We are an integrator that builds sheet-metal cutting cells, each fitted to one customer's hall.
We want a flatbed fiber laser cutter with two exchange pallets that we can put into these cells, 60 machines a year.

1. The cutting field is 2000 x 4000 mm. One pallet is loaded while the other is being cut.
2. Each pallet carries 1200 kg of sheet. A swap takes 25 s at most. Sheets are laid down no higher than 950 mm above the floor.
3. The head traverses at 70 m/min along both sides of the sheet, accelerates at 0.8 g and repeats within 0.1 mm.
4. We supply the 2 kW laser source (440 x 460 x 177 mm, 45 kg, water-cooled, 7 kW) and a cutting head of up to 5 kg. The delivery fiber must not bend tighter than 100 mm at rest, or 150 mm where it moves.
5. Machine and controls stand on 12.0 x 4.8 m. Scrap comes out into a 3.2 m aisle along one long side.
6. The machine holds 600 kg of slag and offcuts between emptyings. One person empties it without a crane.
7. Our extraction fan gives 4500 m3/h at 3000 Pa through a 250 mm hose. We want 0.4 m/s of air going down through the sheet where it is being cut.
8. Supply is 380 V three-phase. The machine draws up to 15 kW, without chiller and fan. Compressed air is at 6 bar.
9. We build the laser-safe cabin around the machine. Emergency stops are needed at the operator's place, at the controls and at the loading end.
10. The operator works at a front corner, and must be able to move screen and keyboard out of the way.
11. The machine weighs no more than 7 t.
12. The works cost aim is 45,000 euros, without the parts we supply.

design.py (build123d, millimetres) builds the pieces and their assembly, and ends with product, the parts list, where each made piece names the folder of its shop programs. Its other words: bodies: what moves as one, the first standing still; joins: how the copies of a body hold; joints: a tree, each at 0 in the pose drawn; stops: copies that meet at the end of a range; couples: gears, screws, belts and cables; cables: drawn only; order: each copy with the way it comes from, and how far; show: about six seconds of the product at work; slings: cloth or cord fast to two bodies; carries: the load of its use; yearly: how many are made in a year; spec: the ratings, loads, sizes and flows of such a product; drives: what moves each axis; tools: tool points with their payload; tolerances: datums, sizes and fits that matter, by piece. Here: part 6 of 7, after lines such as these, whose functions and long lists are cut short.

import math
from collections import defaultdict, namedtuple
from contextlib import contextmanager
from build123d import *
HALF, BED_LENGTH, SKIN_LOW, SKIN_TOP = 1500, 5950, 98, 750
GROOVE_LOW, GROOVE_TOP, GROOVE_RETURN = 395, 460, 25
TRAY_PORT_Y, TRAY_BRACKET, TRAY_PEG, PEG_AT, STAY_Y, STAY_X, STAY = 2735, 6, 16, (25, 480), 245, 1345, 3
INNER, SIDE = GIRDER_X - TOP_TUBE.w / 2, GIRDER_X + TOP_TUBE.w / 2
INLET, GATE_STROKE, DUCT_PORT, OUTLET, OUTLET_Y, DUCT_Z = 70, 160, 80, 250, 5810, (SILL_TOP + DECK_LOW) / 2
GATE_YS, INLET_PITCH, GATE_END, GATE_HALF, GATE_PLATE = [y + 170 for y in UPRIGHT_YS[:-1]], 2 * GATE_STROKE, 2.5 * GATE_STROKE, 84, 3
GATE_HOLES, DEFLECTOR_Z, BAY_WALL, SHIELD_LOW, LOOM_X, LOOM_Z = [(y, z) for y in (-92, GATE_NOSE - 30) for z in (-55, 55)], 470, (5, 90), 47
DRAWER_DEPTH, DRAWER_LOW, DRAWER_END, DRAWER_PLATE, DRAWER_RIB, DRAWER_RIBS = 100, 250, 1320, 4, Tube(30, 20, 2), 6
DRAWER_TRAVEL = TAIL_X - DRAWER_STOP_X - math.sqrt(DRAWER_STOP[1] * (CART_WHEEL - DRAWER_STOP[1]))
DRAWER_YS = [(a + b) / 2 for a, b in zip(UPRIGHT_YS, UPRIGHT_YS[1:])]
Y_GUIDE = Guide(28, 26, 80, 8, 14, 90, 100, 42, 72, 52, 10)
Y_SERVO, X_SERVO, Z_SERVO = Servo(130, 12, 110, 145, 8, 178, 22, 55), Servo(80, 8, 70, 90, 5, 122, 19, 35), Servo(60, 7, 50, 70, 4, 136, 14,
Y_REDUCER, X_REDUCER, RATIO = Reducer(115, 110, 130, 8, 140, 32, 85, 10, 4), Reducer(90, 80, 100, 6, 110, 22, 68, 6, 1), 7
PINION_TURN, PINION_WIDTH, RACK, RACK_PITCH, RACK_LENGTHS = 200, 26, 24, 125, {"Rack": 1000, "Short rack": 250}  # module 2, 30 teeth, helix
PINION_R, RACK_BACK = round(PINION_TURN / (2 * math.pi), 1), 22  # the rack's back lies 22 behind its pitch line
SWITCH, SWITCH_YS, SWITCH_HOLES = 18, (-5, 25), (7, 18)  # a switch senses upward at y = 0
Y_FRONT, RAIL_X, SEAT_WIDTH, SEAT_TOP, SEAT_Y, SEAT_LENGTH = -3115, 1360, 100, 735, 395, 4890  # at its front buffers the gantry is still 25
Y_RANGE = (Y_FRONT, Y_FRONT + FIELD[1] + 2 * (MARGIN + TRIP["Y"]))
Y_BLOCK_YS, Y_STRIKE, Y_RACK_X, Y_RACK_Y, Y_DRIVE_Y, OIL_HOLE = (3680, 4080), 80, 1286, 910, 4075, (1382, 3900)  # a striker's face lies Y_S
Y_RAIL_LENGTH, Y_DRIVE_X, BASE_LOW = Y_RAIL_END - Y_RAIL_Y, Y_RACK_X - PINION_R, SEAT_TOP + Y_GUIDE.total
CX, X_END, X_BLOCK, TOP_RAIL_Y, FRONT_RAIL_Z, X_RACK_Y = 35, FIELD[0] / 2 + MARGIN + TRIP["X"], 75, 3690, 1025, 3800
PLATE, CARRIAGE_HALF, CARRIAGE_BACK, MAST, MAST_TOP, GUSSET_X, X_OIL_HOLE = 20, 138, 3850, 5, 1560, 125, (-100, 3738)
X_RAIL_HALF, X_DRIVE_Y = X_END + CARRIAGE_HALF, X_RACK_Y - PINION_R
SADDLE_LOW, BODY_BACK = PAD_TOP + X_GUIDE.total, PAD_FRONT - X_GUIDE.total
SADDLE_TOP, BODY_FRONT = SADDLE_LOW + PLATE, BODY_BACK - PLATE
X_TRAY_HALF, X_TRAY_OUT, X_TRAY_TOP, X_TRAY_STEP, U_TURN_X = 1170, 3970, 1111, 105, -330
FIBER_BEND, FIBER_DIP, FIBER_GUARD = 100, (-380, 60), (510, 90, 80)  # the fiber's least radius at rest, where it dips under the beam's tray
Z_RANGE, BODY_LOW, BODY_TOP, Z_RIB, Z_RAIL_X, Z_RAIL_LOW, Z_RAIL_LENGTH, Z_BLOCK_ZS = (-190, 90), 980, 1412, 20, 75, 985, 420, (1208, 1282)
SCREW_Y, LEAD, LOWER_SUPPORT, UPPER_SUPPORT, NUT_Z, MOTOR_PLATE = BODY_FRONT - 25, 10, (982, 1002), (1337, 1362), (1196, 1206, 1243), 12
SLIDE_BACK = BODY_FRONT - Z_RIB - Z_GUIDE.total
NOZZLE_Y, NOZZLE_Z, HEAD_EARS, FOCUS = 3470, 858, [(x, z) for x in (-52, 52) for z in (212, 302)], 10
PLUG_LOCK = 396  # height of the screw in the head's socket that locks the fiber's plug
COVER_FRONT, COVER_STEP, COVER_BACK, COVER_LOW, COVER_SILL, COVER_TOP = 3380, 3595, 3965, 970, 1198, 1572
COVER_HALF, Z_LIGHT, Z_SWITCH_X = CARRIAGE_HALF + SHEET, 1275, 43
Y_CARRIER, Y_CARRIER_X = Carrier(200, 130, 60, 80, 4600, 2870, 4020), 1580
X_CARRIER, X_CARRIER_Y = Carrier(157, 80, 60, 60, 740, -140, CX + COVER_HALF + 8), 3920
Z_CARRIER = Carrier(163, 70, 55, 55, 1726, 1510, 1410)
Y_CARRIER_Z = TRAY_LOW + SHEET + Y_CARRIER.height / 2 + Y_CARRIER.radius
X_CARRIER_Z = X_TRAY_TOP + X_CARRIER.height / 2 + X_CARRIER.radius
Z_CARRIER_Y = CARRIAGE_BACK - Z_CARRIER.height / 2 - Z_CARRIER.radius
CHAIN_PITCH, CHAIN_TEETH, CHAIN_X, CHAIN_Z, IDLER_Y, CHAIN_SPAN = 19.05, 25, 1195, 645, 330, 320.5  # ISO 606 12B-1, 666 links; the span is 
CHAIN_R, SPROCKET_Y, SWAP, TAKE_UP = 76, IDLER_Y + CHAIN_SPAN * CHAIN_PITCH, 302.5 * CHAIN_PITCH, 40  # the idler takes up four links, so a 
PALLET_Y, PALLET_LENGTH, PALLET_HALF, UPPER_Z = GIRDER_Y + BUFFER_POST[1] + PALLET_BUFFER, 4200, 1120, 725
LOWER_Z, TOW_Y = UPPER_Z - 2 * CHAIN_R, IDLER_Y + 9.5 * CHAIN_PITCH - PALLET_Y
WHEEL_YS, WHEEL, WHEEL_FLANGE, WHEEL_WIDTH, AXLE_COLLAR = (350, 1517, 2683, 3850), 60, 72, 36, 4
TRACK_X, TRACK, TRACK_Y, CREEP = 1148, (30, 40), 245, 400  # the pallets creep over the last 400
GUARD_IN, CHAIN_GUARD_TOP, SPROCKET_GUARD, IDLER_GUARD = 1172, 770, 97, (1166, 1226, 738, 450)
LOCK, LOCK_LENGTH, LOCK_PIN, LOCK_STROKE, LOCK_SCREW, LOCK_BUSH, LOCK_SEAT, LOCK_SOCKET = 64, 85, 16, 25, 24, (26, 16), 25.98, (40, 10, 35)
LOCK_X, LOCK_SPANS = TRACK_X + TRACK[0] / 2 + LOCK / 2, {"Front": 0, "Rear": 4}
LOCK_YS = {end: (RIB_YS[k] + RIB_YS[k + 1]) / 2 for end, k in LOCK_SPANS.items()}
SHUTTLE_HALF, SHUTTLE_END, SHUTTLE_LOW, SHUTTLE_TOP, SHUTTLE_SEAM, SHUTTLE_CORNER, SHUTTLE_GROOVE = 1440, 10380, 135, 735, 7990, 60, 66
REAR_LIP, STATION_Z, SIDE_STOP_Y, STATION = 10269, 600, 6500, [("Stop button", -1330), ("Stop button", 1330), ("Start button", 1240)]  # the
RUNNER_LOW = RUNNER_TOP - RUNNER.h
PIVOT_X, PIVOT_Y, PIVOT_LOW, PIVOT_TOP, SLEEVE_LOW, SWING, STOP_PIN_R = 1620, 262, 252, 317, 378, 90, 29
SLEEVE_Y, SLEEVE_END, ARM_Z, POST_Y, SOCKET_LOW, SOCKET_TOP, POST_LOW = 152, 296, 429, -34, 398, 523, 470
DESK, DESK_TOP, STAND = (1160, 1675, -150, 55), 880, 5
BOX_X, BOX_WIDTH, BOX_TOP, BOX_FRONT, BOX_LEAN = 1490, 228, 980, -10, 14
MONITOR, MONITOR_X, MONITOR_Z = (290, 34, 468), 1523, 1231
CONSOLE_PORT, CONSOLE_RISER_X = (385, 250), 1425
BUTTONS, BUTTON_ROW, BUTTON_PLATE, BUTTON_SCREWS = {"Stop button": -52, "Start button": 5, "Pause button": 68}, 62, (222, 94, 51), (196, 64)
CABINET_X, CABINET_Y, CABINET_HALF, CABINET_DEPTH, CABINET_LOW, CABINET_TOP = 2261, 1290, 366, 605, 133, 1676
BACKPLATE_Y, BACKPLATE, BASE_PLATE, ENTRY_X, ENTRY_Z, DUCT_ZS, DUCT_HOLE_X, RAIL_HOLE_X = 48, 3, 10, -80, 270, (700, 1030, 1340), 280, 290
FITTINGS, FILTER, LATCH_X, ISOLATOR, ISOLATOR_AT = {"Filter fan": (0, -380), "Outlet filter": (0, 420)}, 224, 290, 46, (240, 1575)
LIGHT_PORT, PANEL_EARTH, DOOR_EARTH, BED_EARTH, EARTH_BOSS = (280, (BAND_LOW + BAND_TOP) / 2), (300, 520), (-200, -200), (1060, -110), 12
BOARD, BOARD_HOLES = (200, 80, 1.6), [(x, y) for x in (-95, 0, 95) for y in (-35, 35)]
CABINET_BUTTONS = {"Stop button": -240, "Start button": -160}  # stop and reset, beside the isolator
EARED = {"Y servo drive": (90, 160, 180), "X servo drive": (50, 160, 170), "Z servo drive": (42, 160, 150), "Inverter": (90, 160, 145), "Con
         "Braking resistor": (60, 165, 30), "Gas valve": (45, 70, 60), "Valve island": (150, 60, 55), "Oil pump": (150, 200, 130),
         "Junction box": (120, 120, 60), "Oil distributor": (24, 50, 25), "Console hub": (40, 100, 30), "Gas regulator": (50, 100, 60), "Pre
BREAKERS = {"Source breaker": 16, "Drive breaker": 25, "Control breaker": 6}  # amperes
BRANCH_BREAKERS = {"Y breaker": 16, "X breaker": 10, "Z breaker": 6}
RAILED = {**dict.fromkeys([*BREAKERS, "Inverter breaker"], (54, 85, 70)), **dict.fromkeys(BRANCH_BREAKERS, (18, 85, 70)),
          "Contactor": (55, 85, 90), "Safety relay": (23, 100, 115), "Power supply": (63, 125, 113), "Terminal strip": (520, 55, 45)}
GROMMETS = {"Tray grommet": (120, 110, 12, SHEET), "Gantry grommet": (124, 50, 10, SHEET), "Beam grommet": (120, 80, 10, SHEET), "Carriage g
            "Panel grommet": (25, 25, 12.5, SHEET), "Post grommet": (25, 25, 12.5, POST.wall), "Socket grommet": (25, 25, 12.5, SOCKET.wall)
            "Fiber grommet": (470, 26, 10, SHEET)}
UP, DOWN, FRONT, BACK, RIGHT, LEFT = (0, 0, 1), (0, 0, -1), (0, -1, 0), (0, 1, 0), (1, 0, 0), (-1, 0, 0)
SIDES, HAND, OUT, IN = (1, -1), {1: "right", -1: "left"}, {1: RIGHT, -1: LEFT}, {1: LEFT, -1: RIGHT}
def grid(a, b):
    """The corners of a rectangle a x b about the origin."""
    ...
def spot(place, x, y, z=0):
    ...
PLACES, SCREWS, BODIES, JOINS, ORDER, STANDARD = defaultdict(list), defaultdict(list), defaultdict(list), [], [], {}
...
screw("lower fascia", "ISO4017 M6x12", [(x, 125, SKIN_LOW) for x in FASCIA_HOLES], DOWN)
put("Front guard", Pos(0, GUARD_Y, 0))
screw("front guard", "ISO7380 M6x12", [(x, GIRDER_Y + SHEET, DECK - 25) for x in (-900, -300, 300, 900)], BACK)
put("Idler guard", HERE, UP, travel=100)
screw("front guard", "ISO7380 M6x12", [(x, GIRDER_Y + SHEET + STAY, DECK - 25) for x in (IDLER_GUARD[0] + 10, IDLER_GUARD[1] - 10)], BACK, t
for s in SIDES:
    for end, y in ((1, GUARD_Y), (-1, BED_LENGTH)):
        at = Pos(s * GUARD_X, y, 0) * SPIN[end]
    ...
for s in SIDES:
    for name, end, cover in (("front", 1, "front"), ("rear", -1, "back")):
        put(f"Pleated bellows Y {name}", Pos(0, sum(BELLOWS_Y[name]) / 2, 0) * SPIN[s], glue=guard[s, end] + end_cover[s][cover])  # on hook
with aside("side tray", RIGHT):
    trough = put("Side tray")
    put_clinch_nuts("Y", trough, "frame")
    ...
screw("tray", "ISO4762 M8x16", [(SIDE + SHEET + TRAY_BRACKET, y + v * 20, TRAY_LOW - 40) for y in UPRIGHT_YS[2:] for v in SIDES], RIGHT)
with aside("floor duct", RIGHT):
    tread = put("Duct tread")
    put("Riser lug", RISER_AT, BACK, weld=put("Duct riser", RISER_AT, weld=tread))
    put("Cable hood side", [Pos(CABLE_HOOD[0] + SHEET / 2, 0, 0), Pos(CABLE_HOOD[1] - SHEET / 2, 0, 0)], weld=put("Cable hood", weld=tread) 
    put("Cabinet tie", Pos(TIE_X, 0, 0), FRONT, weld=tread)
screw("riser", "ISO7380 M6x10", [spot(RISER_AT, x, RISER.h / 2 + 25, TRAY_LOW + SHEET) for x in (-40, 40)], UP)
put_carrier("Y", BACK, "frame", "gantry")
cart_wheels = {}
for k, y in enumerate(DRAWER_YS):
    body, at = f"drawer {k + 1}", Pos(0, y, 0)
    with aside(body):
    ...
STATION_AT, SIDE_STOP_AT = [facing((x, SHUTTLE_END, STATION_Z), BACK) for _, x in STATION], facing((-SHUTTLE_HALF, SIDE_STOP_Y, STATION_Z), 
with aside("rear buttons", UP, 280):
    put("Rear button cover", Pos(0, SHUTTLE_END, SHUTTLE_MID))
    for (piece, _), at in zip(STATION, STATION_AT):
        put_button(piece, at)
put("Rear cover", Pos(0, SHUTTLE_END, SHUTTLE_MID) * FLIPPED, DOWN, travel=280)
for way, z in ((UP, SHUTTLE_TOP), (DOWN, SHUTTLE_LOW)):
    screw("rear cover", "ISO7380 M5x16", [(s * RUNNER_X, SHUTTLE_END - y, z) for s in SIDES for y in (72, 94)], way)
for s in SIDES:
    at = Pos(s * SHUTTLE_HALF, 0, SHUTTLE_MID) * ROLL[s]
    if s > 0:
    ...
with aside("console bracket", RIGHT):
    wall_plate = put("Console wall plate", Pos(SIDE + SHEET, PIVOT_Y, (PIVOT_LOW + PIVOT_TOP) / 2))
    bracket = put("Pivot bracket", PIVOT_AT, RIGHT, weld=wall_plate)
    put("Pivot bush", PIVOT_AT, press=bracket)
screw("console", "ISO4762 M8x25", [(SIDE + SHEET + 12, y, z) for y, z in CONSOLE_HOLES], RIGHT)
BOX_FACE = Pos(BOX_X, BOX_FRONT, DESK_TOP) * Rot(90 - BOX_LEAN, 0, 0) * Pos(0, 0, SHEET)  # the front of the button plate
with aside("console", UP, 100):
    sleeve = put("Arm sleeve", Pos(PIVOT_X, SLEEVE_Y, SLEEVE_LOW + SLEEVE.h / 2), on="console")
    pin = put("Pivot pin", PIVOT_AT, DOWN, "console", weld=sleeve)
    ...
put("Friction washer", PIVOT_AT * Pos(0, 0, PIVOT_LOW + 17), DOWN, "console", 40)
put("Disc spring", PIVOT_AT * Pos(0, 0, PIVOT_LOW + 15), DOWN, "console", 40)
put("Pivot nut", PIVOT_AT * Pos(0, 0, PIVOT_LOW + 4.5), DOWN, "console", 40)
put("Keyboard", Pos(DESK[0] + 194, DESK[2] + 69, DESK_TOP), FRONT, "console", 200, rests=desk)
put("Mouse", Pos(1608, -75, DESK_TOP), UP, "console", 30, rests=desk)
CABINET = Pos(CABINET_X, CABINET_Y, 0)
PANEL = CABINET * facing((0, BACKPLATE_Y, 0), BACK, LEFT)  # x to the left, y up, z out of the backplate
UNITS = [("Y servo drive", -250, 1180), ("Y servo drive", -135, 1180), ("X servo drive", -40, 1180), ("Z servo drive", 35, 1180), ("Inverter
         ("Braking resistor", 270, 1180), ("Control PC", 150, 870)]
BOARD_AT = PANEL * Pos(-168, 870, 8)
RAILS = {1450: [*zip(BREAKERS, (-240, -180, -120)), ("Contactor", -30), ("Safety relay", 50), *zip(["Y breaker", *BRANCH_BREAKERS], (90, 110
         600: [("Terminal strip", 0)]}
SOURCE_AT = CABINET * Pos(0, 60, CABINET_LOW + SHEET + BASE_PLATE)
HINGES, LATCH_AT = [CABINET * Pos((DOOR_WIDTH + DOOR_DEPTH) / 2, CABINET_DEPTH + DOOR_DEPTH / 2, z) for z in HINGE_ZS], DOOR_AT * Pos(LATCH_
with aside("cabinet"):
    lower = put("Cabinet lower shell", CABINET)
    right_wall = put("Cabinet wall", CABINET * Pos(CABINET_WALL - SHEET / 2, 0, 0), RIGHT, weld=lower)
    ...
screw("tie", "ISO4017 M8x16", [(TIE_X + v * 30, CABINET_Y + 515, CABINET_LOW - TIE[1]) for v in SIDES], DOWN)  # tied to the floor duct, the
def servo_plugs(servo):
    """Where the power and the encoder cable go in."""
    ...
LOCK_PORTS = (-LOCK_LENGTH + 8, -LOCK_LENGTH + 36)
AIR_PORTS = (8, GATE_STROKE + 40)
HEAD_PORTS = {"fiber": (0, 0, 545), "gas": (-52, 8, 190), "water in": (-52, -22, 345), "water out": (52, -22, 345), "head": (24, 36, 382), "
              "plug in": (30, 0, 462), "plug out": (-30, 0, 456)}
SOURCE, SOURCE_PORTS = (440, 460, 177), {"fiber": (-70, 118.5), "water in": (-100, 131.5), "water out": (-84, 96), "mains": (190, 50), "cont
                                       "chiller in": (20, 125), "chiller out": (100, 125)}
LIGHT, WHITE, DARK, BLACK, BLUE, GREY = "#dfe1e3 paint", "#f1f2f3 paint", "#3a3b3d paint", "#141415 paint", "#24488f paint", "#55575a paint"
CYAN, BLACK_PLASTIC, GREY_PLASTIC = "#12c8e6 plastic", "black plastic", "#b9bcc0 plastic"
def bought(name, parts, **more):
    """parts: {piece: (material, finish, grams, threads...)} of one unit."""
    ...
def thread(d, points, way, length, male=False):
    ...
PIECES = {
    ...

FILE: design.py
    **bought("serrated lock washer DIN 6798, 6.4", {"Serrated washer": ("spring steel", "zinc steel", 0.4)}), **bought("earth ring lug M6, 6 mm2", {"Earth lug": ("copper", "copper", 3)}),
    **{piece: kind for piece, (w, h, radius, t) in GROMMETS.items()
       for piece, kind in bought(f"rubber grommet for a {w} mm hole" if w == h else f"rubber grommet strip, {w} x {h}", {piece: ("rubber", "black rubber", round(0.04 * (w + h), 1))}).items()},
    **bought("hardened clamp washer DIN 6340, 8.4 x 23 x 4", {"Clamp washer M8": ("steel", "blackened steel", 11)}),
    **bought("self-adhesive hollow door seal 12 x 16", {"Door seal": ("rubber EPDM", "black rubber", 190)}),
    **bought("disc spring DIN 2093 C, 50 x 25.4 x 1.25", {"Disc spring": ("spring steel", "blackened steel", 14)}),
    **bought("self-locking shaft nut GUK, M25 x 1.5", {"Pivot nut": ("steel", "zinc steel", 45, thread(25, [(0, 0, 0)], UP, 10.5))}),
    **bought("lift-off hinge 100, with a weld-on socket and a screw-on pin", {"Hinge pin": ("steel", LIGHT, 100), "Hinge socket": ("steel", LIGHT, 50)}),
    **bought("quarter-turn latch with key, detented", {"Latch housing": ("zinc", "chrome", 35, thread(22, [(0, 0, 0)], DOWN, 14, True)), "Latch cam": ("steel", "zinc steel", 30)}),
    **bought("circlip DIN 471, 20", {"Circlip": ("spring steel", "blackened steel", 2)}),
    **bought("autofocus cutting head 2 kW, with focus motor 24 V and height sensor", {
        "Cutting head": ("aluminium", "#26272a paint", 3200, thread(4, [(0, -25, PLUG_LOCK)], BACK, 11)), "Focus lens carrier": ("aluminium", "aluminium", 110), "Window drawer": ("aluminium", "aluminium", 110), "Sensor body": ("stainless steel 304", "blackened steel", 600),
        "Ceramic ring": ("ceramic", "white plastic", 35), "Nozzle": ("copper", "copper", 40), "Height amplifier": ("aluminium", "aluminium", 150)}),
    **bought("water-cooled QBH plug of the delivery fiber, least bend radius 100, or 150 when moving", {"Fiber plug": ("stainless steel 304", "stainless steel", 350)}),
    **{piece: kind for piece, grams in (("X right", 900), ("X left", 950), ("Y front", 1700), ("Y rear", 1000))
       for piece, kind in bought(f"pleated way cover {piece}, flame-proof cloth", {f"Pleated bellows {piece}": ("fabric", "black fabric", grams)}).items()},
    **{piece: kind for axis, size, grams in (("Y", Y_CARRIER, 6000), ("X", X_CARRIER, 3000), ("Z", Z_CARRIER, 1300))
       for piece, kind in bought(f"cable carrier chain {size.width} x {size.height}", {f"Cable carrier chain {axis}": ("PA6-GF30", BLACK_PLASTIC, grams)}).items()},
    **bought("LED light bar 24 V 20 W", {"Light strip": ("acrylic", CYAN, 700)}), **bought("LED light bar 24 V 2 W", {"Z light strip": ("acrylic", CYAN, 50)}),
    **bought("LED light bar 24 V 5 W", {"Cabinet light strip": ("acrylic", CYAN, 70)}),
    **{piece: kind for name, piece, finish in (("emergency stop button, 2 NC", "Stop button", "#d01818 plastic"), ("push button, NO", "Start button", "chrome"), ("push button, NC", "Pause button", "chrome"))
       for piece, kind in bought(f"{name}, 22 mm, 24 V", {piece: ("PA6", finish, 45, thread(22, [(0, 0, 0)], DOWN, 14, True))}).items()},
    **bought("ring nut M22 x 1.5", {"Button nut": ("PA6", BLACK_PLASTIC, 3, thread(22, [(0, 0, 0)], UP, 6))}),
    **bought("monitor 19 inch, 24 V 25 W", {"Monitor": ("ABS", BLACK_PLASTIC, 2400, thread(4, [(x, 0, z) for x, z in grid(100, 100)], FRONT, 9)), "Monitor screen": ("glass", "#1c1e22 plastic", 300)}),
    **bought("cordless keyboard", {"Keyboard": ("ABS", BLACK_PLASTIC, 520)}), **bought("cordless mouse", {"Mouse": ("ABS", BLACK_PLASTIC, 90)}),
    **bought("swivel castor 80 with brake", {"Castor fork": ("steel", "zinc steel", 520), "Castor wheel": ("PA6", "#48494b plastic", 160), "Castor lock": ("PA6", "#8a1518 plastic", 25)}),
    **{piece: kind for piece, name, finish, grams in (
        ("Laser source", "fiber laser source 2 kW, 380 V 7 kW, water cooled", "#26272a paint", 45000), ("Y servo drive", "servo drive 220 V 1.5 kW", BLACK_PLASTIC, 1900),
        ("X servo drive", "servo drive 220 V 750 W", BLACK_PLASTIC, 1200), ("Z servo drive", "servo drive 220 V 400 W", BLACK_PLASTIC, 850), ("Inverter", "inverter 380 V 2.2 kW, with safe torque off", GREY_PLASTIC, 1600),
        ("Braking resistor", "braking resistor 200 W with thermostat", "aluminium", 550), ("Control PC", "industrial PC with motion card and height control, 220 V 120 W", "#26272a paint", 3000),
        *[(piece, f"circuit breaker, 3 poles, 400 V {amperes} A", GREY_PLASTIC, 350) for piece, amperes in {**BREAKERS, "Inverter breaker": 10}.items()],
        *[(piece, f"circuit breaker, 1 pole and neutral, 220 V {amperes} A", GREY_PLASTIC, 120) for piece, amperes in BRANCH_BREAKERS.items()],
        ("Gas regulator", "proportional pressure regulator for oxygen, 0.05 to 10 bar, 24 V 4 W, 0 to 10 V", "aluminium", 400), ("Pressure switch", "gas pressure switch 24 V, 25 bar, on a tee", "brass", 200),
        ("Contactor", "contactor 400 V 32 A, coil 24 V", GREY_PLASTIC, 520), ("Safety relay", "safety relay 24 V, with inputs for stop, reset and enabling buttons and a light barrier, and with instant contacts and contacts delayed by 0.5 s", "#e0b020 plastic", 200),
        ("Power supply", "power supply 220 V to 24 V 10 A", "aluminium", 1000), ("Terminal strip", "terminal blocks, with earth terminals", GREY_PLASTIC, 1100),
        ("Gas valve", "solenoid gas valve 24 V 8 W, 25 bar, with check valve", "brass", 600), ("Valve island", "valve island 24 V, five 5/2 valves", "aluminium", 780), ("Oil pump", "lubricating pump 24 V 15 W, 2 litres", GREY_PLASTIC, 3200),
        ("Junction box", "junction box with 24 V terminals", GREY_PLASTIC, 450), ("Oil distributor", "oil metering distributor", "brass", 150), ("Console hub", "video and USB extender with 24 V terminals", BLACK_PLASTIC, 120),
        ("Wiring duct", "slotted wiring duct 40 x 60", GREY_PLASTIC, 280), ("Cable entry frame", "cable entry frame with strain relief", BLACK_PLASTIC, 300), ("Filter fan", "filter fan 220 V 40 W, 230 m3/h", GREY_PLASTIC, 1900),
        ("Outlet filter", "outlet filter", GREY_PLASTIC, 450), ("Main isolator", "main isolator switch 400 V 63 A", "#d01818 plastic", 320), ("Board spacer", "nylon spacer 3.2 x 7 x 8", "white plastic", 0.3))
       for piece, kind in bought(name, {piece: ("ABS" if "plastic" in finish else "aluminium", finish, grams)}).items()},
    **bought("mounting rail EN 60715, 35 x 7.5", {"Mounting rail": ("steel", "zinc steel", 210)}),
    **{piece: {"bought": size} for piece, size in {**STANDARD, "Foot locknut": "ISO4035 M24", "Nut M8": "ISO4032 M8", "Washer M12": "ISO7089 M12", "Beam dowel": "ISO2338 10x24",
                                                   "Swing stop pin": "ISO2338 10x24", "Rack dowel": "ISO2338 6x35", "Clinch nut": "CLINCH M5"}.items()},
}


def joint(name, kind, on, moves, at, axis, travel=None, **more):
    return {"name": name, "type": kind, "on": on, "moves": moves, "at": list(at), "axis": list(axis), **({"range": list(travel)} if travel else {}), **more}


def stops(name, travel, *pairs):
    return [{"joint": name, "at": at, "between": list(pair)} for at, pair in zip(travel, pairs)]


def drive(name, by, rated, peak, speed, brake=False):
    return {"joint": name, "by": list(by), "rated": rated, "peak": peak, "speed": speed, "brake": brake}

X_RANGE, PINION_RATIO, SPROCKET_RATIO = (-X_END - CX, X_END - CX), 360 / PINION_TURN, 360 / (CHAIN_TEETH * CHAIN_PITCH)  # degrees a mm
WHEEL_TURNS = {"lower pallet": math.degrees(2 * SWAP / WHEEL), "upper pallet": -math.degrees(2 * SWAP / WHEEL)}
MESHES = {"y right": ("y", y_racks[1][3], -1), "y left": ("y", y_racks[-1][1], 1), "x": ("x", x_racks[1], 1)}

JOINTS = [
    joint("y", "slide", "frame", "gantry", (RAIL_X, sum(Y_BLOCK_YS) / 2, BASE_LOW), BACK, Y_RANGE),
    joint("x", "slide", "gantry", "carriage", (CX, TOP_RAIL_Y, SADDLE_LOW), RIGHT, X_RANGE),
    joint("z", "slide", "carriage", "slide", (CX, SLIDE_BACK, sum(Z_BLOCK_ZS) / 2), UP, Z_RANGE, after={"shuttle": SWAP, "y": -20}),  # the whole stroke serves the lower pallet, and ends 10 under the slats' tips
    joint("focus", "slide", "slide", "lens", spot(HEAD_AT, 0, 0, 184), UP, (-FOCUS, FOCUS)),
    joint("ball screw", "hinge", "carriage", "ball screw", spot(SCREW_AT, 0, 0, UPPER_SUPPORT[0]), UP),
    *[joint(f"{name} {shaft}", "hinge", d["on"], f"{name} {shaft}", d["at"], UP) for name, d in rack_drives.items() for shaft in ("pinion", "rotor")],
    # Only their weight keeps the pallets on the tracks; they come off once the tow links are out
    joint("shuttle", "slide", "frame", "lower pallet", spot(PALLET_AT["lower pallet"], 0, PALLET_LENGTH / 2), FRONT, (0, SWAP), lifts_off=True),
    joint("upper pallet", "slide", "frame", "upper pallet", spot(PALLET_AT["upper pallet"], 0, PALLET_LENGTH / 2), BACK, (0, SWAP), lifts_off=True),
    joint("sprocket", "hinge", "frame", "sprocket", (CHAIN_X, SPROCKET_Y, CHAIN_Z), RIGHT), joint("idler", "hinge", "frame", "idler", (CHAIN_X, IDLER_Y, CHAIN_Z), RIGHT),
    *[joint(name, "hinge", wheel["on"], name, wheel["at"], RIGHT) for name, wheel in wheels.items()],
    *[joint(f"gate {k + 1}", "slide", "frame", f"gate {k + 1}", spot(place, -4, 0), BACK, (0, GATE_STROKE)) for k, place in enumerate(gate_places)],
    *[joint(name, "slide", "frame", name, lock["at"], UP, (0, LOCK_STROKE)) for name, lock in locks.items()],
    *[joint(f"drawer {k + 1}", "slide", "frame", f"drawer {k + 1}", (0, y, DRAWER_LOW), LEFT, (0, DRAWER_TRAVEL), lifts_off=True) for k, y in enumerate(DRAWER_YS)],
    *[joint(name, "hinge", wheel["on"], name, wheel["at"], BACK) for name, wheel in cart_wheels.items()],
    joint("console", "hinge", "frame", "console", (PIVOT_X, PIVOT_Y, PIVOT_TOP), UP, (0, SWING), holds_by=["Friction washer-1", "Pivot bracket-1"]),
    joint("door", "hinge", "frame", "door", spot(HINGES[0], 0, 0), DOWN, (0, 180), after={"latch": 90}, lifts_off=True, holds_by=["Latch cam-1", *jambs[-1]]),
    joint("latch", "hinge", "door", "latch", spot(LATCH_AT, 0, 0), BACK, holds_by=["Latch cam-1", "Latch housing-1"]),
]
COUPLES = [
    *[couple for name, (axis, rack, way) in MESHES.items() for couple in (
        {"follows": f"{name} pinion", "drive": axis, "ratio": way * PINION_RATIO, "between": [rack_drives[name]["pinion"], rack], "unit": True},
        {"follows": f"{name} rotor", "drive": f"{name} pinion", "ratio": RATIO, "between": [rack_drives[name]["hub"], rack_drives[name]["output"]], "unit": True})],
    {"follows": "ball screw", "drive": "z", "ratio": -360 / LEAD, "between": [ball_screw, ball_nut], "unit": True},
    {"follows": "sprocket", "drive": "shuttle", "ratio": -SPROCKET_RATIO, "between": ["Drive sprocket-1", *tows["lower pallet"]], "belt": "Roller chain-1"},
    {"follows": "upper pallet", "drive": "shuttle", "ratio": 1, "between": tows["upper pallet"] + tows["lower pallet"], "belt": "Roller chain-1"},
    {"follows": "idler", "drive": "sprocket", "between": ["Idler sprocket-1", "Drive sprocket-1"], "belt": "Roller chain-1"},
]
# At the joint, after 7:1 and a pinion of 200 a turn (95 %), a lead of 10 (90 %), or 30:1 and a sprocket of 25 teeth (74 %); cylinders at 6 bar.
DRIVES = [
    # Both Y servos pull, in step, and the ratings are their sum; a drive names one motor only
    drive("y", [rack_drives["y right"][part] for part in ("stator", "rotor")], 2000, 6000, 1333), drive("x", [rack_drives["x"][part] for part in ("stator", "rotor")], 500, 1500, 1333),
    drive("z", z_servo, 720, 2160, 500, True), drive("focus", ["Cutting head-1", "Focus lens carrier-1"], 30, 60, 100), drive("shuttle", gearmotor, 4380, 8000, 376, True),
    *[drive(f"gate {k + 1}", cylinder, 158, 188, 250) for k, cylinder in enumerate(gates)], *[drive(name, lock["by"], 1050, 1170, 100) for name, lock in locks.items()],
]

# ---- Electrics
# 380 V, 3 phases, 40 A: mains cable 5 x 10 mm2 > main isolator > three breakers, linked by 10 mm2; neutral and earth go on to the terminal strip.
#   Source breaker, 16 A: laser source, 11 A, 4 x 2.5.   Control breaker, 6 A: PC, fan, 24 V supply, 3 A.
#   Drive breaker, 25 A > 4 mm2 > contactor > 4 mm2 > a breaker for each converter: Y1 and Y2 16 A, 3 x 2.5; X 10 A and Z 6 A, 3 x 1.5 (220 V, shared over the phases); inverter 10 A, 4 x 1.5.
#   Neutral for the four servo drives: terminal strip > 4 mm2 > the busbar of their breakers.
# Motors: Y1 and Y2 1.5 kW, 7 A, 21 A peak, 4 x 2.5; X 750 W, 4 A, 12 A peak, 4 x 1; Z 400 W, 2.6 A, 8 A peak, 4 x 0.75 + 2 for its brake; each from its own drive, with its own encoder cable.
#   The encoders are absolute: no axis needs homing, and the control compares Y1 with Y2 to keep the gantry square.   Pallet motor 2.2 kW, 5 A, from the inverter, whose relay lifts its brake; 4 x 1.5 + 2.
# 24 V, 10 A: safety relay, interface board, lights 1.2 A, console 1.2 A, focus motor 1 A (head cable, from the PC's card, as is the height sensor's coaxial cable).
#   The board switches the Z brake 0.3 A, both gas valves 0.35 A each and the oil pump 0.6 A. Each of these has an input of its own: both ends of X, Y and Z; lower pallet in, upper pallet in;
#   creep in, creep out; locks open, locks shut; oxygen and nitrogen pressure; the chiller's flow contact. The pallet that is in sets the lower limit of Z.
#   The inductive switches take their 24 V from the board's switch supply, and pull their input to 0 V.
#   The PC's card works the valve island (four pairs of gates, the locks) and sets the oxygen regulator by 0 to 10 V, over the same multicore.
# Five stop buttons (2 NC each, in series: console, cabinet, left side of the shuttle frame, both rear corners) > terminal strip > safety relay. Its instant contacts drop the source's interlock,
#   the inverter's enable and the board's outputs: the brakes close and the gas shuts. Through an input of the board they also have the PC brake the axes.
#   After 0.5 s its delayed contacts drop the contactor, whether the axes stand or not. All stays off until the reset button on the cabinet is pressed.
#   The pallets move only while the enabling button at the rear is held (it frees the inverter's safe torque off), with the head up and the locks open.
# Earth: mains > terminal strip > studs on the backplate, the door and the bed.   Water: chiller > source > 6 mm hose > fiber plug > head > 6 mm hose > source; the beam needs the chiller's flow contact.
# Gas: oxygen > pressure switch > regulator > valve, and nitrogen > pressure switch > valve; then one 10 mm hose > head.   Air: supply > valve island > two hoses a gate, and two for the locks.
# Oil: pump > a distributor on each end seat and on the carriage > the Y blocks and the three pinions.   Heat: the fan takes 600 W out of the cabinet at 8 K; the source's goes into its water.
Corner = namedtuple("Corner", "body at radius")
CABLES, LANE, LAYER = [], 10, 6.5
RUBBER, ORANGE, GREEN, YELLOW, AIR = "black rubber", "#e07010 plastic", "#2f8a3a plastic", "#e8c818 plastic", "#2a6fd0 plastic"
BRAID = "#a4a7aa plastic"  # what leaves the spark shields wears a sleeve of steel braid


def via(body, *points):
    """Corners (x, y, z), or (x, y, z, bend radius)."""
    return [Corner(body, Vector(*p[:3]), p[3] if len(p) > 3 else 0) for p in points]


def beside(way, lane, layer=0):
    """A way alongside another. At its start lanes lie along x and layers along z, and both turn with it."""
    offset, corners = Vector(lane, 0, layer), [way[0]._replace(at=way[0].at + Vector(lane, 0, layer))]
    for last, corner, following in zip(way, way[1:], way[2:]):
        before, after = (corner.at - last.at).normalized(), (following.at - corner.at).normalized()
        angle, inward = math.radians(before.get_angle(after)), (after - before * before.dot(after)).normalized()
        inside = offset.dot(inward)
        corners.append(Corner(corner.body, corner.at + offset - before * (inside * math.tan(angle / 2)), corner.radius - inside))
        offset += (inward * (math.cos(angle) - 1) - before * math.sin(angle)) * inside
    return corners + [way[-1]._replace(at=way[-1].at + offset)]


def cable(d, finish, corners):
    """A cable with straight runs between round corners."""
    ways = [(b.at - a.at).normalized() for a, b in zip(corners, corners[1:])]
    points = [(corners[0].body, corners[0].at, ways[0])]
    for corner, before, after in zip(corners[1:], ways, ways[1:]):
        reach = (corner.radius or 3.3 * d) * math.tan(math.radians(before.get_angle(after)) / 2)
        points += [(corner.body, corner.at - before * reach, before), (corner.body, corner.at + after * reach, after)]
    points.append((corners[-1].body, corners[-1].at, ways[-1]))
    points = [p for last, p in zip([None] + points, points) if not last or (p[1] - last[1]).length > 2 or p is points[-1]]
    CABLES.append({"d": d, "finish": finish, "through": [[body, [round(v, 2) for v in at], [round(v, 4) for v in way]] for body, at, way in points]})


def plug(piece, u=0, v=0, out=60, copy=0, body="frame"):
    """Two corners: in a unit's plug, and out in front of it."""
    depth = {**EARED, **RAILED}[piece][2]
    return via(body, *[spot(PLACES[piece][copy], u, v, z) for z in (depth, depth + out)])


def in_cabinet(*points):
    return via("frame", *[(*spot(CABINET, *p[:3]), *p[3:]) for p in points])


def switch_lead(copy, body, *points):
    """From a way of points into the back of a limit switch."""
    return via(body, *points, spot(PLACES["Limit switch"][copy], 0, SWITCH_YS[1], SWITCH / 2))


def servo_lead(axis, servo, k, body, out, copy=0):
    x, y, z = servo_plugs(servo)[k]
    return via(body, *[spot(PLACES[f"{axis} servo"][copy], x + reach, y, z) for reach in (out, 0)])


def head_lead(name, fan_out):
    x, y, z = spot(HEAD_AT, *HEAD_PORTS[name])
    return via("slide", (x, y, fan_out), (x, y, z))


# The trunk: out of the cabinet, under the hood and the tread of the floor duct, up its riser into the side tray, and through the Y, X and Z carriers to the head.
Y_LOW, Y_HIGH, X_LOW, X_HIGH = (z + v * size.radius for z, size in ((Y_CARRIER_Z, Y_CARRIER), (X_CARRIER_Z, X_CARRIER)) for v in (-1, 1))
RISER_X, TRAY_Z, Z_LOOP, DROP_Y, FALL_Y = 1270, X_TRAY_TOP - X_TRAY_STEP + 14, Z_CARRIER.radius + 7.5, 562, 785
TRUNK = [*in_cabinet((ENTRY_X, 440, 400), (ENTRY_X, DROP_Y, 400, 42), (ENTRY_X, DROP_Y, ENTRY_Z, 42), (ENTRY_X, FALL_Y, ENTRY_Z, 110), (ENTRY_X, FALL_Y, 12, 110), (ENTRY_X, 1140, 12, 120)),
         *via("frame", (Y_CARRIER_X, 2485, 12, 120), (Y_CARRIER_X, TRAY_PORT_Y - 15, 12, 110), (Y_CARRIER_X, TRAY_PORT_Y - 15, Y_LOW, 110), *[(Y_CARRIER_X, Y_CARRIER.bend + Y_CARRIER.radius, z, Y_CARRIER.radius) for z in (Y_LOW, Y_HIGH)]),
         *via("gantry", (Y_CARRIER_X, X_CARRIER_Y, Y_HIGH, 85), (RISER_X, X_CARRIER_Y, Y_HIGH, 70), (RISER_X, X_CARRIER_Y, TRAY_Z, 70), (U_TURN_X, X_CARRIER_Y, TRAY_Z, 60), (U_TURN_X, X_CARRIER_Y, X_LOW, 60),
              *[(X_CARRIER.bend + X_CARRIER.radius, X_CARRIER_Y, z, X_CARRIER.radius) for z in (X_LOW, X_HIGH)]),
         *via("carriage", (CX, X_CARRIER_Y, X_HIGH, 50), (CX, X_CARRIER_Y, 1350, 45), (CX, Z_CARRIER_Y + Z_LOOP, 1350, 45), *[(CX, Z_CARRIER_Y + v * Z_LOOP, Z_CARRIER.bend + Z_LOOP, Z_LOOP) for v in SIDES]),
         *via("slide", (CX, Z_CARRIER_Y - Z_LOOP, Z_CARRIER.moving - 10))]
ON_GANTRY, ON_BEAM, ON_CARRIAGE = 12, 14, 18  # corners that lie before a branch


def trunk(lane, layer):
    return beside(TRUNK, lane * LANE, layer * LAYER)


def branch(way, count, body, x):
    """The first corners of a way, and one more where it has come to x."""
    return way[:count] + via(body, (x, way[count - 1].at.Y, way[count - 1].at.Z))


def from_source(name, way):
    x, z = SOURCE_PORTS[name]
    return via("frame", *[spot(SOURCE_AT, x, SOURCE[1] + y, z) for y in (10, 24)], (way[3].at.X, CABINET_Y + DROP_Y + 22, way[3].at.Z)) + way[3:]


def fiber(body, *points):
    return via(body, *[(*p, FIBER_BEND) for p in points])


# The fiber lies in the outer layer of each carrier, and leaves the trunk at each tight corner: it climbs at a slant, dips into the guard under the beam's tray, and loops behind the carriage's mast.
way, fiber_loop = trunk(1, -1), Z_LOOP + LAYER
(x, y, z), tray_z, low, high = way[ON_GANTRY - 1].at, way[ON_BEAM - 1].at.Z, way[ON_BEAM + 1].at.Z, way[ON_CARRIAGE - 1].at.Z
cable(8, YELLOW, from_source("fiber", way)[:1] + way[3:ON_GANTRY - 1]
      + fiber("gantry", (x, y, z), (RISER_X + 23, y, z), (RISER_X - 23, y, tray_z), (FIBER_DIP[1], y, tray_z), (sum(FIBER_DIP) / 2, y, low - 2 * FIBER_BEND), (FIBER_DIP[0], y, low - 2 * FIBER_BEND), (FIBER_DIP[0], y, low))
      + way[ON_BEAM + 2:ON_CARRIAGE] + fiber("carriage", (CX - 130, y, high), (CX - 130, 3890, 1247), (CX + 72, 3872, 1247), (CX + 72, 3862, 1375), (CX + 25, Z_CARRIER_Y + fiber_loop, 1470))
      + via("carriage", *[(CX + 25, Z_CARRIER_Y + v * fiber_loop, Z_CARRIER.bend + fiber_loop, fiber_loop) for v in SIDES])
      + fiber("slide", (CX + 25, Z_CARRIER_Y - fiber_loop, 1486), (CX, NOZZLE_Y, 1430), spot(HEAD_AT, *HEAD_PORTS["fiber"])))
way = from_source("water in", trunk(-2, -1))[:ON_CARRIAGE]
cable(6, AIR, way + via("carriage", (CX + 120, way[-1].at.Y, way[-1].at.Z), (CX - 3 * LAYER, X_CARRIER_Y, way[-1].at.Z)) + trunk(0, -3)[ON_CARRIAGE + 1:] + head_lead("plug in", 1355))
cable(6, AIR, head_lead("plug out", 1285)[::-1] + head_lead("water in", 1240))
cable(6, AIR, from_source("water out", trunk(0, -1)) + head_lead("water out", 1290))
cable(6, RUBBER, plug("Control PC", -20, -48, 200) + trunk(0, 1) + head_lead("height", 1270))
cable(7, RUBBER, plug("Control PC", 0, -48, 200) + trunk(-1, 1) + head_lead("head", 1300))
for d, finish, unit, copy, lane, z in ((10, "white plastic", "Gas valve", 1, -1, 28), (4, "clear", "Oil pump", 0, -5, 38)):
    way, (x, y, low) = trunk(lane, -1), spot(PLACES[unit][copy], 0, -EARED[unit][1] / 2, 30)
    rise = way[8].at
    start = via("frame", (x, y, low), (x, y, z), (x, rise.Y, z), (rise.X, rise.Y, z))
    cable(d, finish, start + (way[8:] + head_lead("gas", 1270) if unit == "Gas valve" else branch(way[8:], ON_GANTRY - 8, "gantry", 1460) + plug("Oil distributor", out=45, body="gantry")[::-1]))
way = branch(trunk(1, 1), ON_CARRIAGE, "carriage", CX - 93)
y, z = way[ON_GANTRY].at.Y, way[ON_GANTRY].at.Z
cable(4, "clear", plug("Oil distributor", -5, 0, 25, body="gantry") + via("gantry", (1390, y, z)) + way[ON_GANTRY:] + via("carriage", (CX - 93, 3830, way[-1].at.Z), (CX - 110, 3790, way[-1].at.Z)) + plug("Oil distributor", 0, 0, 30, 2, "carriage")[::-1])
x, y = CX + X_OIL_HOLE[0], X_OIL_HOLE[1]  # a line drips on each pinion, which carries the oil along its rack
cable(4, "clear", plug("Oil distributor", 0, -14, 18, 2, "carriage") + via("carriage", (x, y, SADDLE_TOP + 43), (x, y, SADDLE_LOW - 14), (CX - PINION_R - 1, X_DRIVE_Y, SADDLE_LOW - 14)))
way = branch(trunk(-3, -1), ON_BEAM, "gantry", -RISER_X)
y, z = way[-1].at.Y, way[ON_GANTRY].at.Z
cable(4, "clear", plug("Oil distributor", 5, 0, 35, body="gantry") + via("gantry", (1400, y, z)) + way[ON_GANTRY:] + via("gantry", (-RISER_X, y, z), (-1400, y, z)) + plug("Oil distributor", 0, 0, 35, 1, "gantry")[::-1])
for copy, s in enumerate(SIDES):
    for v, block_y in zip((-1, 1), Y_BLOCK_YS):
        start, x, y = plug("Oil distributor", 0, 14 * v, 18, copy, "gantry"), s * (OIL_HOLE[0] + 2), OIL_HOLE[1] + 2.5 * v
        cable(4, "clear", start + via("gantry", (x, y, start[1].at.Z), (x, y, BASE_LOW - 13), (x, block_y - v * Y_GUIDE.block_length / 2, BASE_LOW - 13)))
    start, (x, y), z = plug("Oil distributor", 0, 7, 30, copy, "gantry"), (s * (OIL_HOLE[0] - 3), OIL_HOLE[1]), BASE_LOW - 11
    cable(4, "clear", start + via("gantry", (x, y, start[1].at.Z), (x, y, z), (s * (Y_DRIVE_X + 20), y, z), (s * (Y_DRIVE_X + 20), Y_DRIVE_Y - 22, z)))

for k, (d_y, d, finish, layer) in enumerate(((10, 8, ORANGE, 1), (7, 7, GREEN, -1))):  # power, then encoder
    row_v, out = 46 * (2 * k - 1), 70 + 25 * k
    right, left = trunk(-4, layer), trunk(4, layer)
    lead = servo_lead("Y", Y_SERVO, k, "gantry", out)
    cable(d_y, finish, plug("Y servo drive", 0, row_v, 110) + branch(right, ON_GANTRY, "gantry", lead[0].at.X) + via("gantry", (lead[0].at.X, Y_DRIVE_Y, right[ON_GANTRY].at.Z)) + lead)
    lead, way = servo_lead("Y", Y_SERVO, k, "gantry", out, 1), branch(left, ON_BEAM, "gantry", -RISER_X - layer * LAYER)
    y, z = way[-1].at.Y, left[ON_GANTRY].at.Z
    cable(d_y, finish, plug("Y servo drive", 0, row_v, 110, 1) + way + via("gantry", (way[-1].at.X, y, z), (lead[0].at.X, y, z), (lead[0].at.X, Y_DRIVE_Y, z)) + lead)
    lead = servo_lead("X", X_SERVO, k, "carriage", 31)
    cable(d, finish, plug("X servo drive", 0, row_v, 120) + branch(trunk(3, layer), ON_CARRIAGE, "carriage", lead[0].at.X) + lead)
    way = branch(trunk(2, layer), ON_CARRIAGE, "carriage", CX + 70)
    cable(d, finish, plug("Z servo drive", 0, row_v, 140) + way + via("carriage", (CX + 70, 3730, way[-1].at.Z)) + servo_lead("Z", Z_SERVO, k, "carriage", 40))
LOWER_IN, UPPER_IN, CREEP_IN, CREEP_OUT = range(4)
Y_SWITCHES, X_SWITCHES, Z_SWITCHES = [(k, k + 1) for k in (4, 6, 8)]
for s, layer, copy in zip((-1, 1), (1, -1), X_SWITCHES):
    way = branch(trunk(5, layer), ON_BEAM, "gantry", s * 1178)
    _, y, z = spot(PLACES["Limit switch"][copy], 0, 0, SWITCH / 2)
    cable(4, RUBBER, plug("Terminal strip", 60 + 8 * s, 0, 200) + way + switch_lead(copy, "gantry", (s * 1200, way[-1].at.Y, TRAY_Z + 50), (s * 1200, way[-1].at.Y, z), (s * 1200, y, z)))
x, y = CX + Z_SWITCH_X, BODY_FRONT - SWITCH / 2
way = branch(trunk(-2, 1), ON_CARRIAGE, "carriage", CX - 60)
cable(4, RUBBER, plug("Terminal strip", 100, 0, 200) + way + switch_lead(Z_SWITCHES[1], "carriage", (CX - 60, 3700, way[-1].at.Z), (x, 3650, BODY_TOP - 27), (x, y, BODY_TOP - 27)))
cable(3, RUBBER, via("carriage", *[(x + dx, y, z) for dx, z in ((9, 1350), (19, 1350), (19, 999), (9, 999))]))
way = branch(trunk(-3, 1), ON_CARRIAGE, "carriage", CX - 85)
cable(4, RUBBER, plug("Terminal strip", 120, 0, 200) + way + via("carriage", (CX - 85, 3700, way[-1].at.Z), (CX - 115, 3420, way[-1].at.Z), (CX - 115, 3420, Z_LIGHT), (CX - 115, COVER_FRONT, Z_LIGHT)))

# From the cabinet through the floor duct to the underside of the bed: console, earth, multicore, pallet motor and the buttons of the shuttle frame.
UNDER, CROSSING_Y = 88, 2340
BED_WAY = [*in_cabinet((-185, 440, 400), (-185, DROP_Y, 400, 42), (-185, DROP_Y, ENTRY_Z, 42), (-185, FALL_Y, ENTRY_Z, 60), (-185, FALL_Y, 7, 60), (-185, CROSSING_Y - CABINET_Y, 7, 80)),
           *via("frame", (1420, CROSSING_Y, 7, 80), (1290, CROSSING_Y, UNDER, 80), (1100, CROSSING_Y, UNDER))]


def under_bed(lane, x):
    return branch(beside(BED_WAY, 14 * lane), len(BED_WAY) - 1, "frame", x)


port_y, port_z = CONSOLE_PORT  # the console's cable makes a short loop under its bracket, and goes up the hollow pivot
cable(9, "#3a3b3d plastic", plug("Terminal strip", 150, 0, 200) + under_bed(-1.5, 1170) + via("frame", (1170, port_y, UNDER - 10), (CONSOLE_RISER_X, port_y, UNDER - 10), (CONSOLE_RISER_X, port_y, port_z), (1525, port_y, port_z),
                                                                                          (1545, PIVOT_Y + 40, PIVOT_LOW - 36), (PIVOT_X, PIVOT_Y, PIVOT_LOW - 36))
      + via("console", (PIVOT_X, PIVOT_Y, ARM_Z), (PIVOT_X, POST_Y, ARM_Z), (PIVOT_X, POST_Y, DESK_TOP - 45), (PIVOT_X, 40, DESK_TOP - 45), (BOX_X + 35, 125, DESK_TOP + 20)) + plug("Console hub", 0, 29, 36, body="console")[::-1])
for x, u in zip(BUTTONS.values(), (-8, 0, 8)):
    cable(3, RUBBER, plug("Console hub", u, 0, 14, body="console") + via("console", (BOX_X + x, 103, 925), spot(BOX_FACE, x, BUTTON_ROW, -70), spot(BOX_FACE, x, BUTTON_ROW, -34)))
cable(5, RUBBER, plug("Console hub", 0, -29, 30, body="console") + via("console", (MONITOR_X + 100, 119, 1100), (MONITOR_X + 100, DESK[3], 1100)))
cable(6, GREEN, plug("Terminal strip", 220, 0, 200) + under_bed(-0.5, 1130) + via("frame", (1130, 5500, UNDER), *[spot(PLACES["Earth lug"][0], x, 0, z) for x, z in ((70, 60), (60, 3.5), (22, 3.5))]))
cable(12, RUBBER, plug("Terminal strip", 190, 0, 200) + under_bed(0.5, 1150) + via("frame", (1150, 5600, UNDER)) + plug("Junction box", 0, -34, 70)[::-1])
cable(11, ORANGE, plug("Inverter", 0, -46, 150) + under_bed(1.5, 1170) + via("frame", (1170, 6790, UNDER), (1330, 7010, UNDER), (1330, 7010, 665), (1330, SPROCKET_Y + 300, 665)))
STATION_X, STATION_Y = -1340, REAR_LIP + 31  # through the windows of the ribs and the holes of the rear posts


def button_lead(place, u, out):
    return via("frame", spot(place, u, 0, -out), spot(place, u, 0, -34))


side, rear = SHUTTLE_HALF + STATION_X, SHUTTLE_END - STATION_Y
cable(8, RUBBER, plug("Terminal strip", 170, 0, 200) + under_bed(2.5, -1185) + via("frame", (-1185, 6015, UNDER), (STATION_X, 6015, UNDER), (STATION_X, 6015, STATION_Z)) + button_lead(SIDE_STOP_AT, -5, side))
cable(8, RUBBER, button_lead(SIDE_STOP_AT, 5, side)[::-1] + via("frame", (STATION_X, 10150, STATION_Z)) + button_lead(STATION_AT[0], -5, rear + 60))
cable(8, RUBBER, button_lead(STATION_AT[0], 5, rear)[::-1] + button_lead(STATION_AT[2], -5, rear))
cable(6, RUBBER, button_lead(STATION_AT[2], 5, rear)[::-1] + button_lead(STATION_AT[1], 0, rear))

# On the cross duct: valves, and the hoses that come from the floor on the left.
for k, (unit, copy) in enumerate((("Pressure switch", 1), ("Gas valve", 1), ("Gas valve", 0), ("Gas regulator", 0), ("Pressure switch", 0), ("Valve island", 0), ("Oil pump", 0))):
    cable(5, RUBBER, plug("Junction box", 8 * k - 24, 0, 30 + 10 * k) + plug(unit, 0, 0, 90 + 10 * k - EARED[unit][2], copy)[::-1])
for (first, a), (second, b) in zip(VALVE_WALL[2:6], VALVE_WALL[3:]):
    cable(10, "white plastic", via("frame", spot(DUCT_FACE, a + EARED[first][0] / 2, 0, 25), spot(DUCT_FACE, b - EARED[second][0] / 2, 0, 25)))
for k, (unit, copy) in enumerate((("Pressure switch", 1), ("Pressure switch", 0), ("Valve island", 0))):
    (x, y, z), turn = spot(PLACES[unit][copy], 0, EARED[unit][1] / 2, 30), 5510 + 12 * k
    cable(10, AIR if unit == "Valve island" else "white plastic", via("frame", (x, y, z), (x, y, z + 45), (x, turn, z + 45), (x, turn, 5), (-HALF - 60, turn, 5)))


# Inside the bed: behind the spark shields, through the slots in the track ribs.
def loom(side, lane):
    """x and z of a lane; the first eight carry the gates' hoses."""
    return side * (LOOM_X + 6.5 * (2 - lane % 5)), LOOM_Z + 7 * (lane // 5 - 1)


def to_valve_wall(side, lane, y, end):
    """Along a lane from y, and across the back of the bed to a plug."""
    (x, z), turn = loom(side, lane), 5480 + 7 * lane
    return via("frame", (x, y, z), (x, turn, z), (end[1].at.X, turn, z)) + end[::-1]


def from_switch(copy, reach):
    return switch_lead(copy, "frame", spot(PLACES["Limit switch"][copy], 0, reach, SWITCH / 2))[::-1]


starts = {10: via("frame", *[(LOOM_X + 13, y, (GROOVE_LOW + GROOVE_TOP) / 2) for y in (10, 110)], (LOOM_X + 13, 200, LOOM_Z + 7))}
for lane, copy, reach in zip((11, 12), Y_SWITCHES, (68, 100)):
    way = from_switch(copy, reach)
    starts[lane] = way + via("frame", *[(INNER - 4, way[-1].at.Y, z) for z in (way[-1].at.Z, LOOM_Z + 40)])
for lane, copy, z in ((13, LOWER_IN, LOOM_Z + 7), (14, CREEP_IN, SHIELD_LOW - 12)):
    way = from_switch(copy, 50)
    starts[lane] = way + via("frame", *[(x, way[-1].at.Y, z) for x in (BUFFER_X, LOOM_X - 50)])
way = from_switch(UPPER_IN, 50)
starts[9] = way + via("frame", *[(x, way[-1].at.Y, UPPER_Z - 50) for x in (BUFFER_X, GUARD_IN)], *[(GUARD_IN, TRACK_Y - 20, z) for z in (UPPER_Z - 50, LOOM_Z)])
for k, (lane, start) in enumerate(starts.items()):
    cable(4, BRAID, start + to_valve_wall(1, lane, start[-1].at.Y + (40 if lane == 10 else 20 if lane in (11, 12) else 0), plug("Junction box", 25 - 8 * k, 34, 40)))
(x, y, z), lane = spot(PLACES["Limit switch"][CREEP_OUT], 0, 50, SWITCH / 2), RUNNER_LOW + 3
cable(4, RUBBER, switch_lead(CREEP_OUT, "frame", (x, 5630, 200), (x, 6020, 200), (x, 6020, lane), (x, y, lane), (x, y, z))[::-1] + plug("Junction box", -22, -34, 40)[::-1])
for k, at in enumerate(PLACES["Gate cylinder"]):
    s, zone = SIDES[k // len(GATE_YS)], k % len(GATE_YS)
    for n, port_y in enumerate(AIR_PORTS):
        start = via("frame", spot(at, 0, port_y, -20), spot(at, 0, port_y, -85))
        cable(6, AIR, start + to_valve_wall(s, 2 * zone + n, start[0].at.Y + 40, plug("Valve island", s * (11 + 7 * zone), 17 * (1 - 2 * n), 40 + 10 * n)))
for n, (d, z, end) in enumerate([*[(6, z, plug("Valve island", 0, 17 * (1 - 2 * n), 40 + 10 * n)) for n, z in enumerate(LOCK_PORTS)], (5, -10, plug("Junction box", -23, 34, 40))]):
    (x, lane_z), back = loom(-1, 10 + n), -LOCK_X - LOCK / 2  # two hoses and the reed switches' lead serve all four locks, by a tee on each
    (front, rear), slant = [y + 16 * (n - 1) for y in LOCK_YS.values()], 40 * (z in LOCK_PORTS)
    lower = {y: via("frame", (back, y, LOWER_Z + z), (x, y, LOWER_Z + z)) for y in (front, rear)}
    for y in lower:
        cable(d, BRAID, lower[y] + via("frame", (x, y, UPPER_Z + z), (back, y, UPPER_Z + z)))
    cable(d, BRAID, lower[front] + via("frame", (x, front + slant, lane_z), (x, rear - slant, lane_z)) + lower[rear][::-1])
    cable(d, AIR if d > 5 else RUBBER, lower[rear] + to_valve_wall(-1, 10 + n, rear + slant, end))

# Inside the cabinet: wires go from a unit's upper or lower edge into the duct between two rows.
ROWS = {(piece, sum(p == piece for p, _, _ in UNITS[:k])): (x, z, EARED[piece][1]) for k, (piece, x, z) in enumerate(UNITS)}
ROWS.update({(piece, sum(p == piece for p, _ in devices[:k])): (x, z, RAILED[piece][1]) for z, devices in RAILS.items() for k, (piece, x) in enumerate(devices)})
ROWS["Interface board", 0] = (CABINET_X - BOARD_AT.position.X, BOARD_AT.position.Z, BOARD[1])


def wire(d, finish, a, b, gap=None):
    """a and b are (piece, copy, x of the duct's slot); gap is where it passes a row on its way to the next duct."""
    count = len(CABLES)
    depth, shift, ends = 19 + 6 * (count % 3), 3 * (count // 3 % 2), []
    for (piece, copy, x), (other, other_copy, _) in ((a, b), (b, a)):
        _, z, height = ROWS[piece, copy]
        way = 1 if ROWS[other, other_copy][1] > z else -1
        duct = min((at for at in DUCT_ZS if (at - z) * way > 0), key=lambda at: abs(at - z)) + way * shift
        ends.append([(x, z + way * height / 2, {"Interface board": BOARD[2] + 13, "Braking resistor": 15}.get(piece, depth)), (x, duct, depth)] + [(gap, duct, depth)] * (gap is not None))
    cable(d, finish, via("frame", *[spot(PANEL, *p) for p in ends[0] + ends[1][::-1]]))


wire(11, RUBBER, ("Drive breaker", 0, -170), ("Contactor", 0, -50))
wire(11, RUBBER, ("Contactor", 0, -30), ("Y breaker", 0, 90))
wire(11, RUBBER, ("Contactor", 0, -30), ("Inverter breaker", 0, 250))
small = [at for piece in BRANCH_BREAKERS for at in PLACES[piece]]
for pair in zip(small, small[1:]):
    cable(10, RUBBER, via("frame", *[spot(at, 0, RAILED["Y breaker"][1] / 2 + 5, 30) for at in pair]))  # busbar
for d, breaker, (piece, copy, x) in ((9, ("Y breaker", 0, 90), ("Y servo drive", 0, -250)), (9, ("Y breaker", 1, 110), ("Y servo drive", 1, -130)), (7.5, ("X breaker", 0, 130), ("X servo drive", 0, -50)),
                                     (7.5, ("Z breaker", 0, 150), ("Z servo drive", 0, 30)), (8, ("Inverter breaker", 0, 270), ("Inverter", 0, 150))):
    wire(d, RUBBER, breaker, (piece, copy, x))
    wire(4, GREEN, ("Control PC", 0, 210 if x > 100 else 90), (piece, copy, x))

wire(4, RUBBER, ("Control breaker", 0, -130), ("Power supply", 0, 190))
wire(4, RUBBER, ("Control breaker", 0, -110), ("Control PC", 0, 50), -70)
wire(3, AIR, ("Power supply", 0, 210), ("Safety relay", 0, 50))
wire(3, AIR, ("Safety relay", 0, 50), ("Contactor", 0, -10))
wire(4, AIR, ("Safety relay", 0, 50), ("Interface board", 0, -110), -190)
wire(4, RUBBER, ("Inverter", 0, 170), ("Braking resistor", 0, 270))
wire(9, RUBBER, ("Interface board", 0, -150), ("Control PC", 0, 130))
wire(5, RUBBER, ("Interface board", 0, -250), ("Terminal strip", 0, -110))
wire(9, RUBBER, ("Interface board", 0, -110), ("Terminal strip", 0, 50))
wire(4, AIR, ("Safety relay", 0, 50), ("Inverter", 0, 130))
wire(3, AIR, ("Interface board", 0, -130), ("Z servo drive", 0, 50))
wire(5, RUBBER, ("Control PC", 0, 190), ("Terminal strip", 0, 150))
wire(4, AIR, ("Power supply", 0, 210), ("Terminal strip", 0, 110), 10)
wire(4, AIR, ("Safety relay", 0, 50), ("Terminal strip", 0, 130), -10)
wire(4, RUBBER, ("Control breaker", 0, -110), ("Terminal strip", 0, -30), -70)
wire(4, AIR, ("Terminal strip", 0, 230), ("Z breaker", 0, 150), -10)  # the servo drives' neutral
for first, second in zip(BREAKERS, list(BREAKERS)[1:]):
    cable(12, RUBBER, via("frame", *[spot(PLACES[piece][0], u, RAILED[piece][1] / 2 + 6, 30) for piece, u in ((first, -20), (second, 20))]))  # busbar
for k, (piece, x) in enumerate(CABINET_BUTTONS.items()):
    cable(5, RUBBER, in_cabinet(*[(x, y, ISOLATOR_AT[1]) for y in (CABINET_DEPTH - 34, 420 + 10 * k)]) + plug("Safety relay", 0, 15 - 30 * k, 60)[::-1])
isolator, fan = PLACES["Main isolator"][0], PLACES["Filter fan"][0]
cable(20, RUBBER, in_cabinet((150, 1050, 10), (150, 720, 10), (150, 720, ENTRY_Z), (150, 545, ENTRY_Z, 62), (150, 545, 400), (ISOLATOR_AT[0], 440, 560), (ISOLATOR_AT[0], 440, ISOLATOR_AT[1] - 12))
      + via("frame", spot(isolator, 0, -12, -60)))
cable(12, RUBBER, via("frame", spot(isolator, -10, 14, -60), spot(isolator, -10, 14, -200)) + plug("Source breaker", -12, 12, 120)[::-1])
cable(9, GREEN, via("frame", spot(isolator, 14, 14, -60), spot(isolator, 14, 14, -260), spot(PANEL, 0, 1500, 320), spot(PANEL, 200, 680, 320)) + plug("Terminal strip", 235, 0, 120)[::-1])
cable(9, RUBBER, plug("Source breaker", 0, -12, 270) + in_cabinet((300, 395, 420), (300, 565, 420)) + via("frame", *[spot(SOURCE_AT, SOURCE_PORTS["mains"][0], SOURCE[1] + y, SOURCE_PORTS["mains"][1]) for y in (45, 10)]))
cable(6, RUBBER, plug("Terminal strip", -60, 0, 300) + in_cabinet((60, 440, 380), (60, 560, 380)) + via("frame", *[spot(SOURCE_AT, SOURCE_PORTS["control"][0], SOURCE[1] + y, SOURCE_PORTS["control"][1]) for y in (40, 10)]))
for x, z in (SOURCE_PORTS["chiller in"], SOURCE_PORTS["chiller out"]):
    cable(12, AIR, via("frame", spot(SOURCE_AT, x, SOURCE[1] + 10, z)) + in_cabinet((x, 700, ENTRY_Z), (x, 700, 6), (x, 1050, 6)))
cable(5, RUBBER, plug("Terminal strip", -90, 0, 300) + in_cabinet((60, 440, 420), (60, 580, 420), (60, 580, ENTRY_Z), (60, 700, ENTRY_Z), (60, 700, 3), (60, 1050, 3)))  # the chiller's flow contact
cable(5, RUBBER, plug("Terminal strip", -200, 0, 200) + in_cabinet((280, 540, 900)) + via("door", spot(fan, -230, 0, -140), spot(fan, 0, 0, -140), spot(fan, 0, 0, -107)))
cable(5, GREEN, plug("Terminal strip", -220, 0, 200) + in_cabinet((290, 550, 1000)) + via("door", *[spot(PLACES["Earth lug"][2], x, 0, z) for x, z in ((60, 50), (60, 3.5), (22, 3.5))]))
cable(5, GREEN, plug("Terminal strip", 250, 0, 25) + via("frame", *[spot(PLACES["Earth lug"][1], x, 0, z) for x, z in ((60, 65), (60, 3.5), (22, 3.5))]))
cable(4, RUBBER, plug("Terminal strip", -240, 0, 40) + in_cabinet(*[(LIGHT_PORT[0], y, LIGHT_PORT[1]) for y in (140, 6)]))

product = {
    "name": "Fiber laser cutter 2000 x 4000 with exchange pallets",
    "yearly": 60,
    "pieces": PIECES,
    "bodies": dict(BODIES),
    "joins": JOINS,
    "joints": JOINTS,
    "couples": COUPLES,
    "drives": DRIVES,
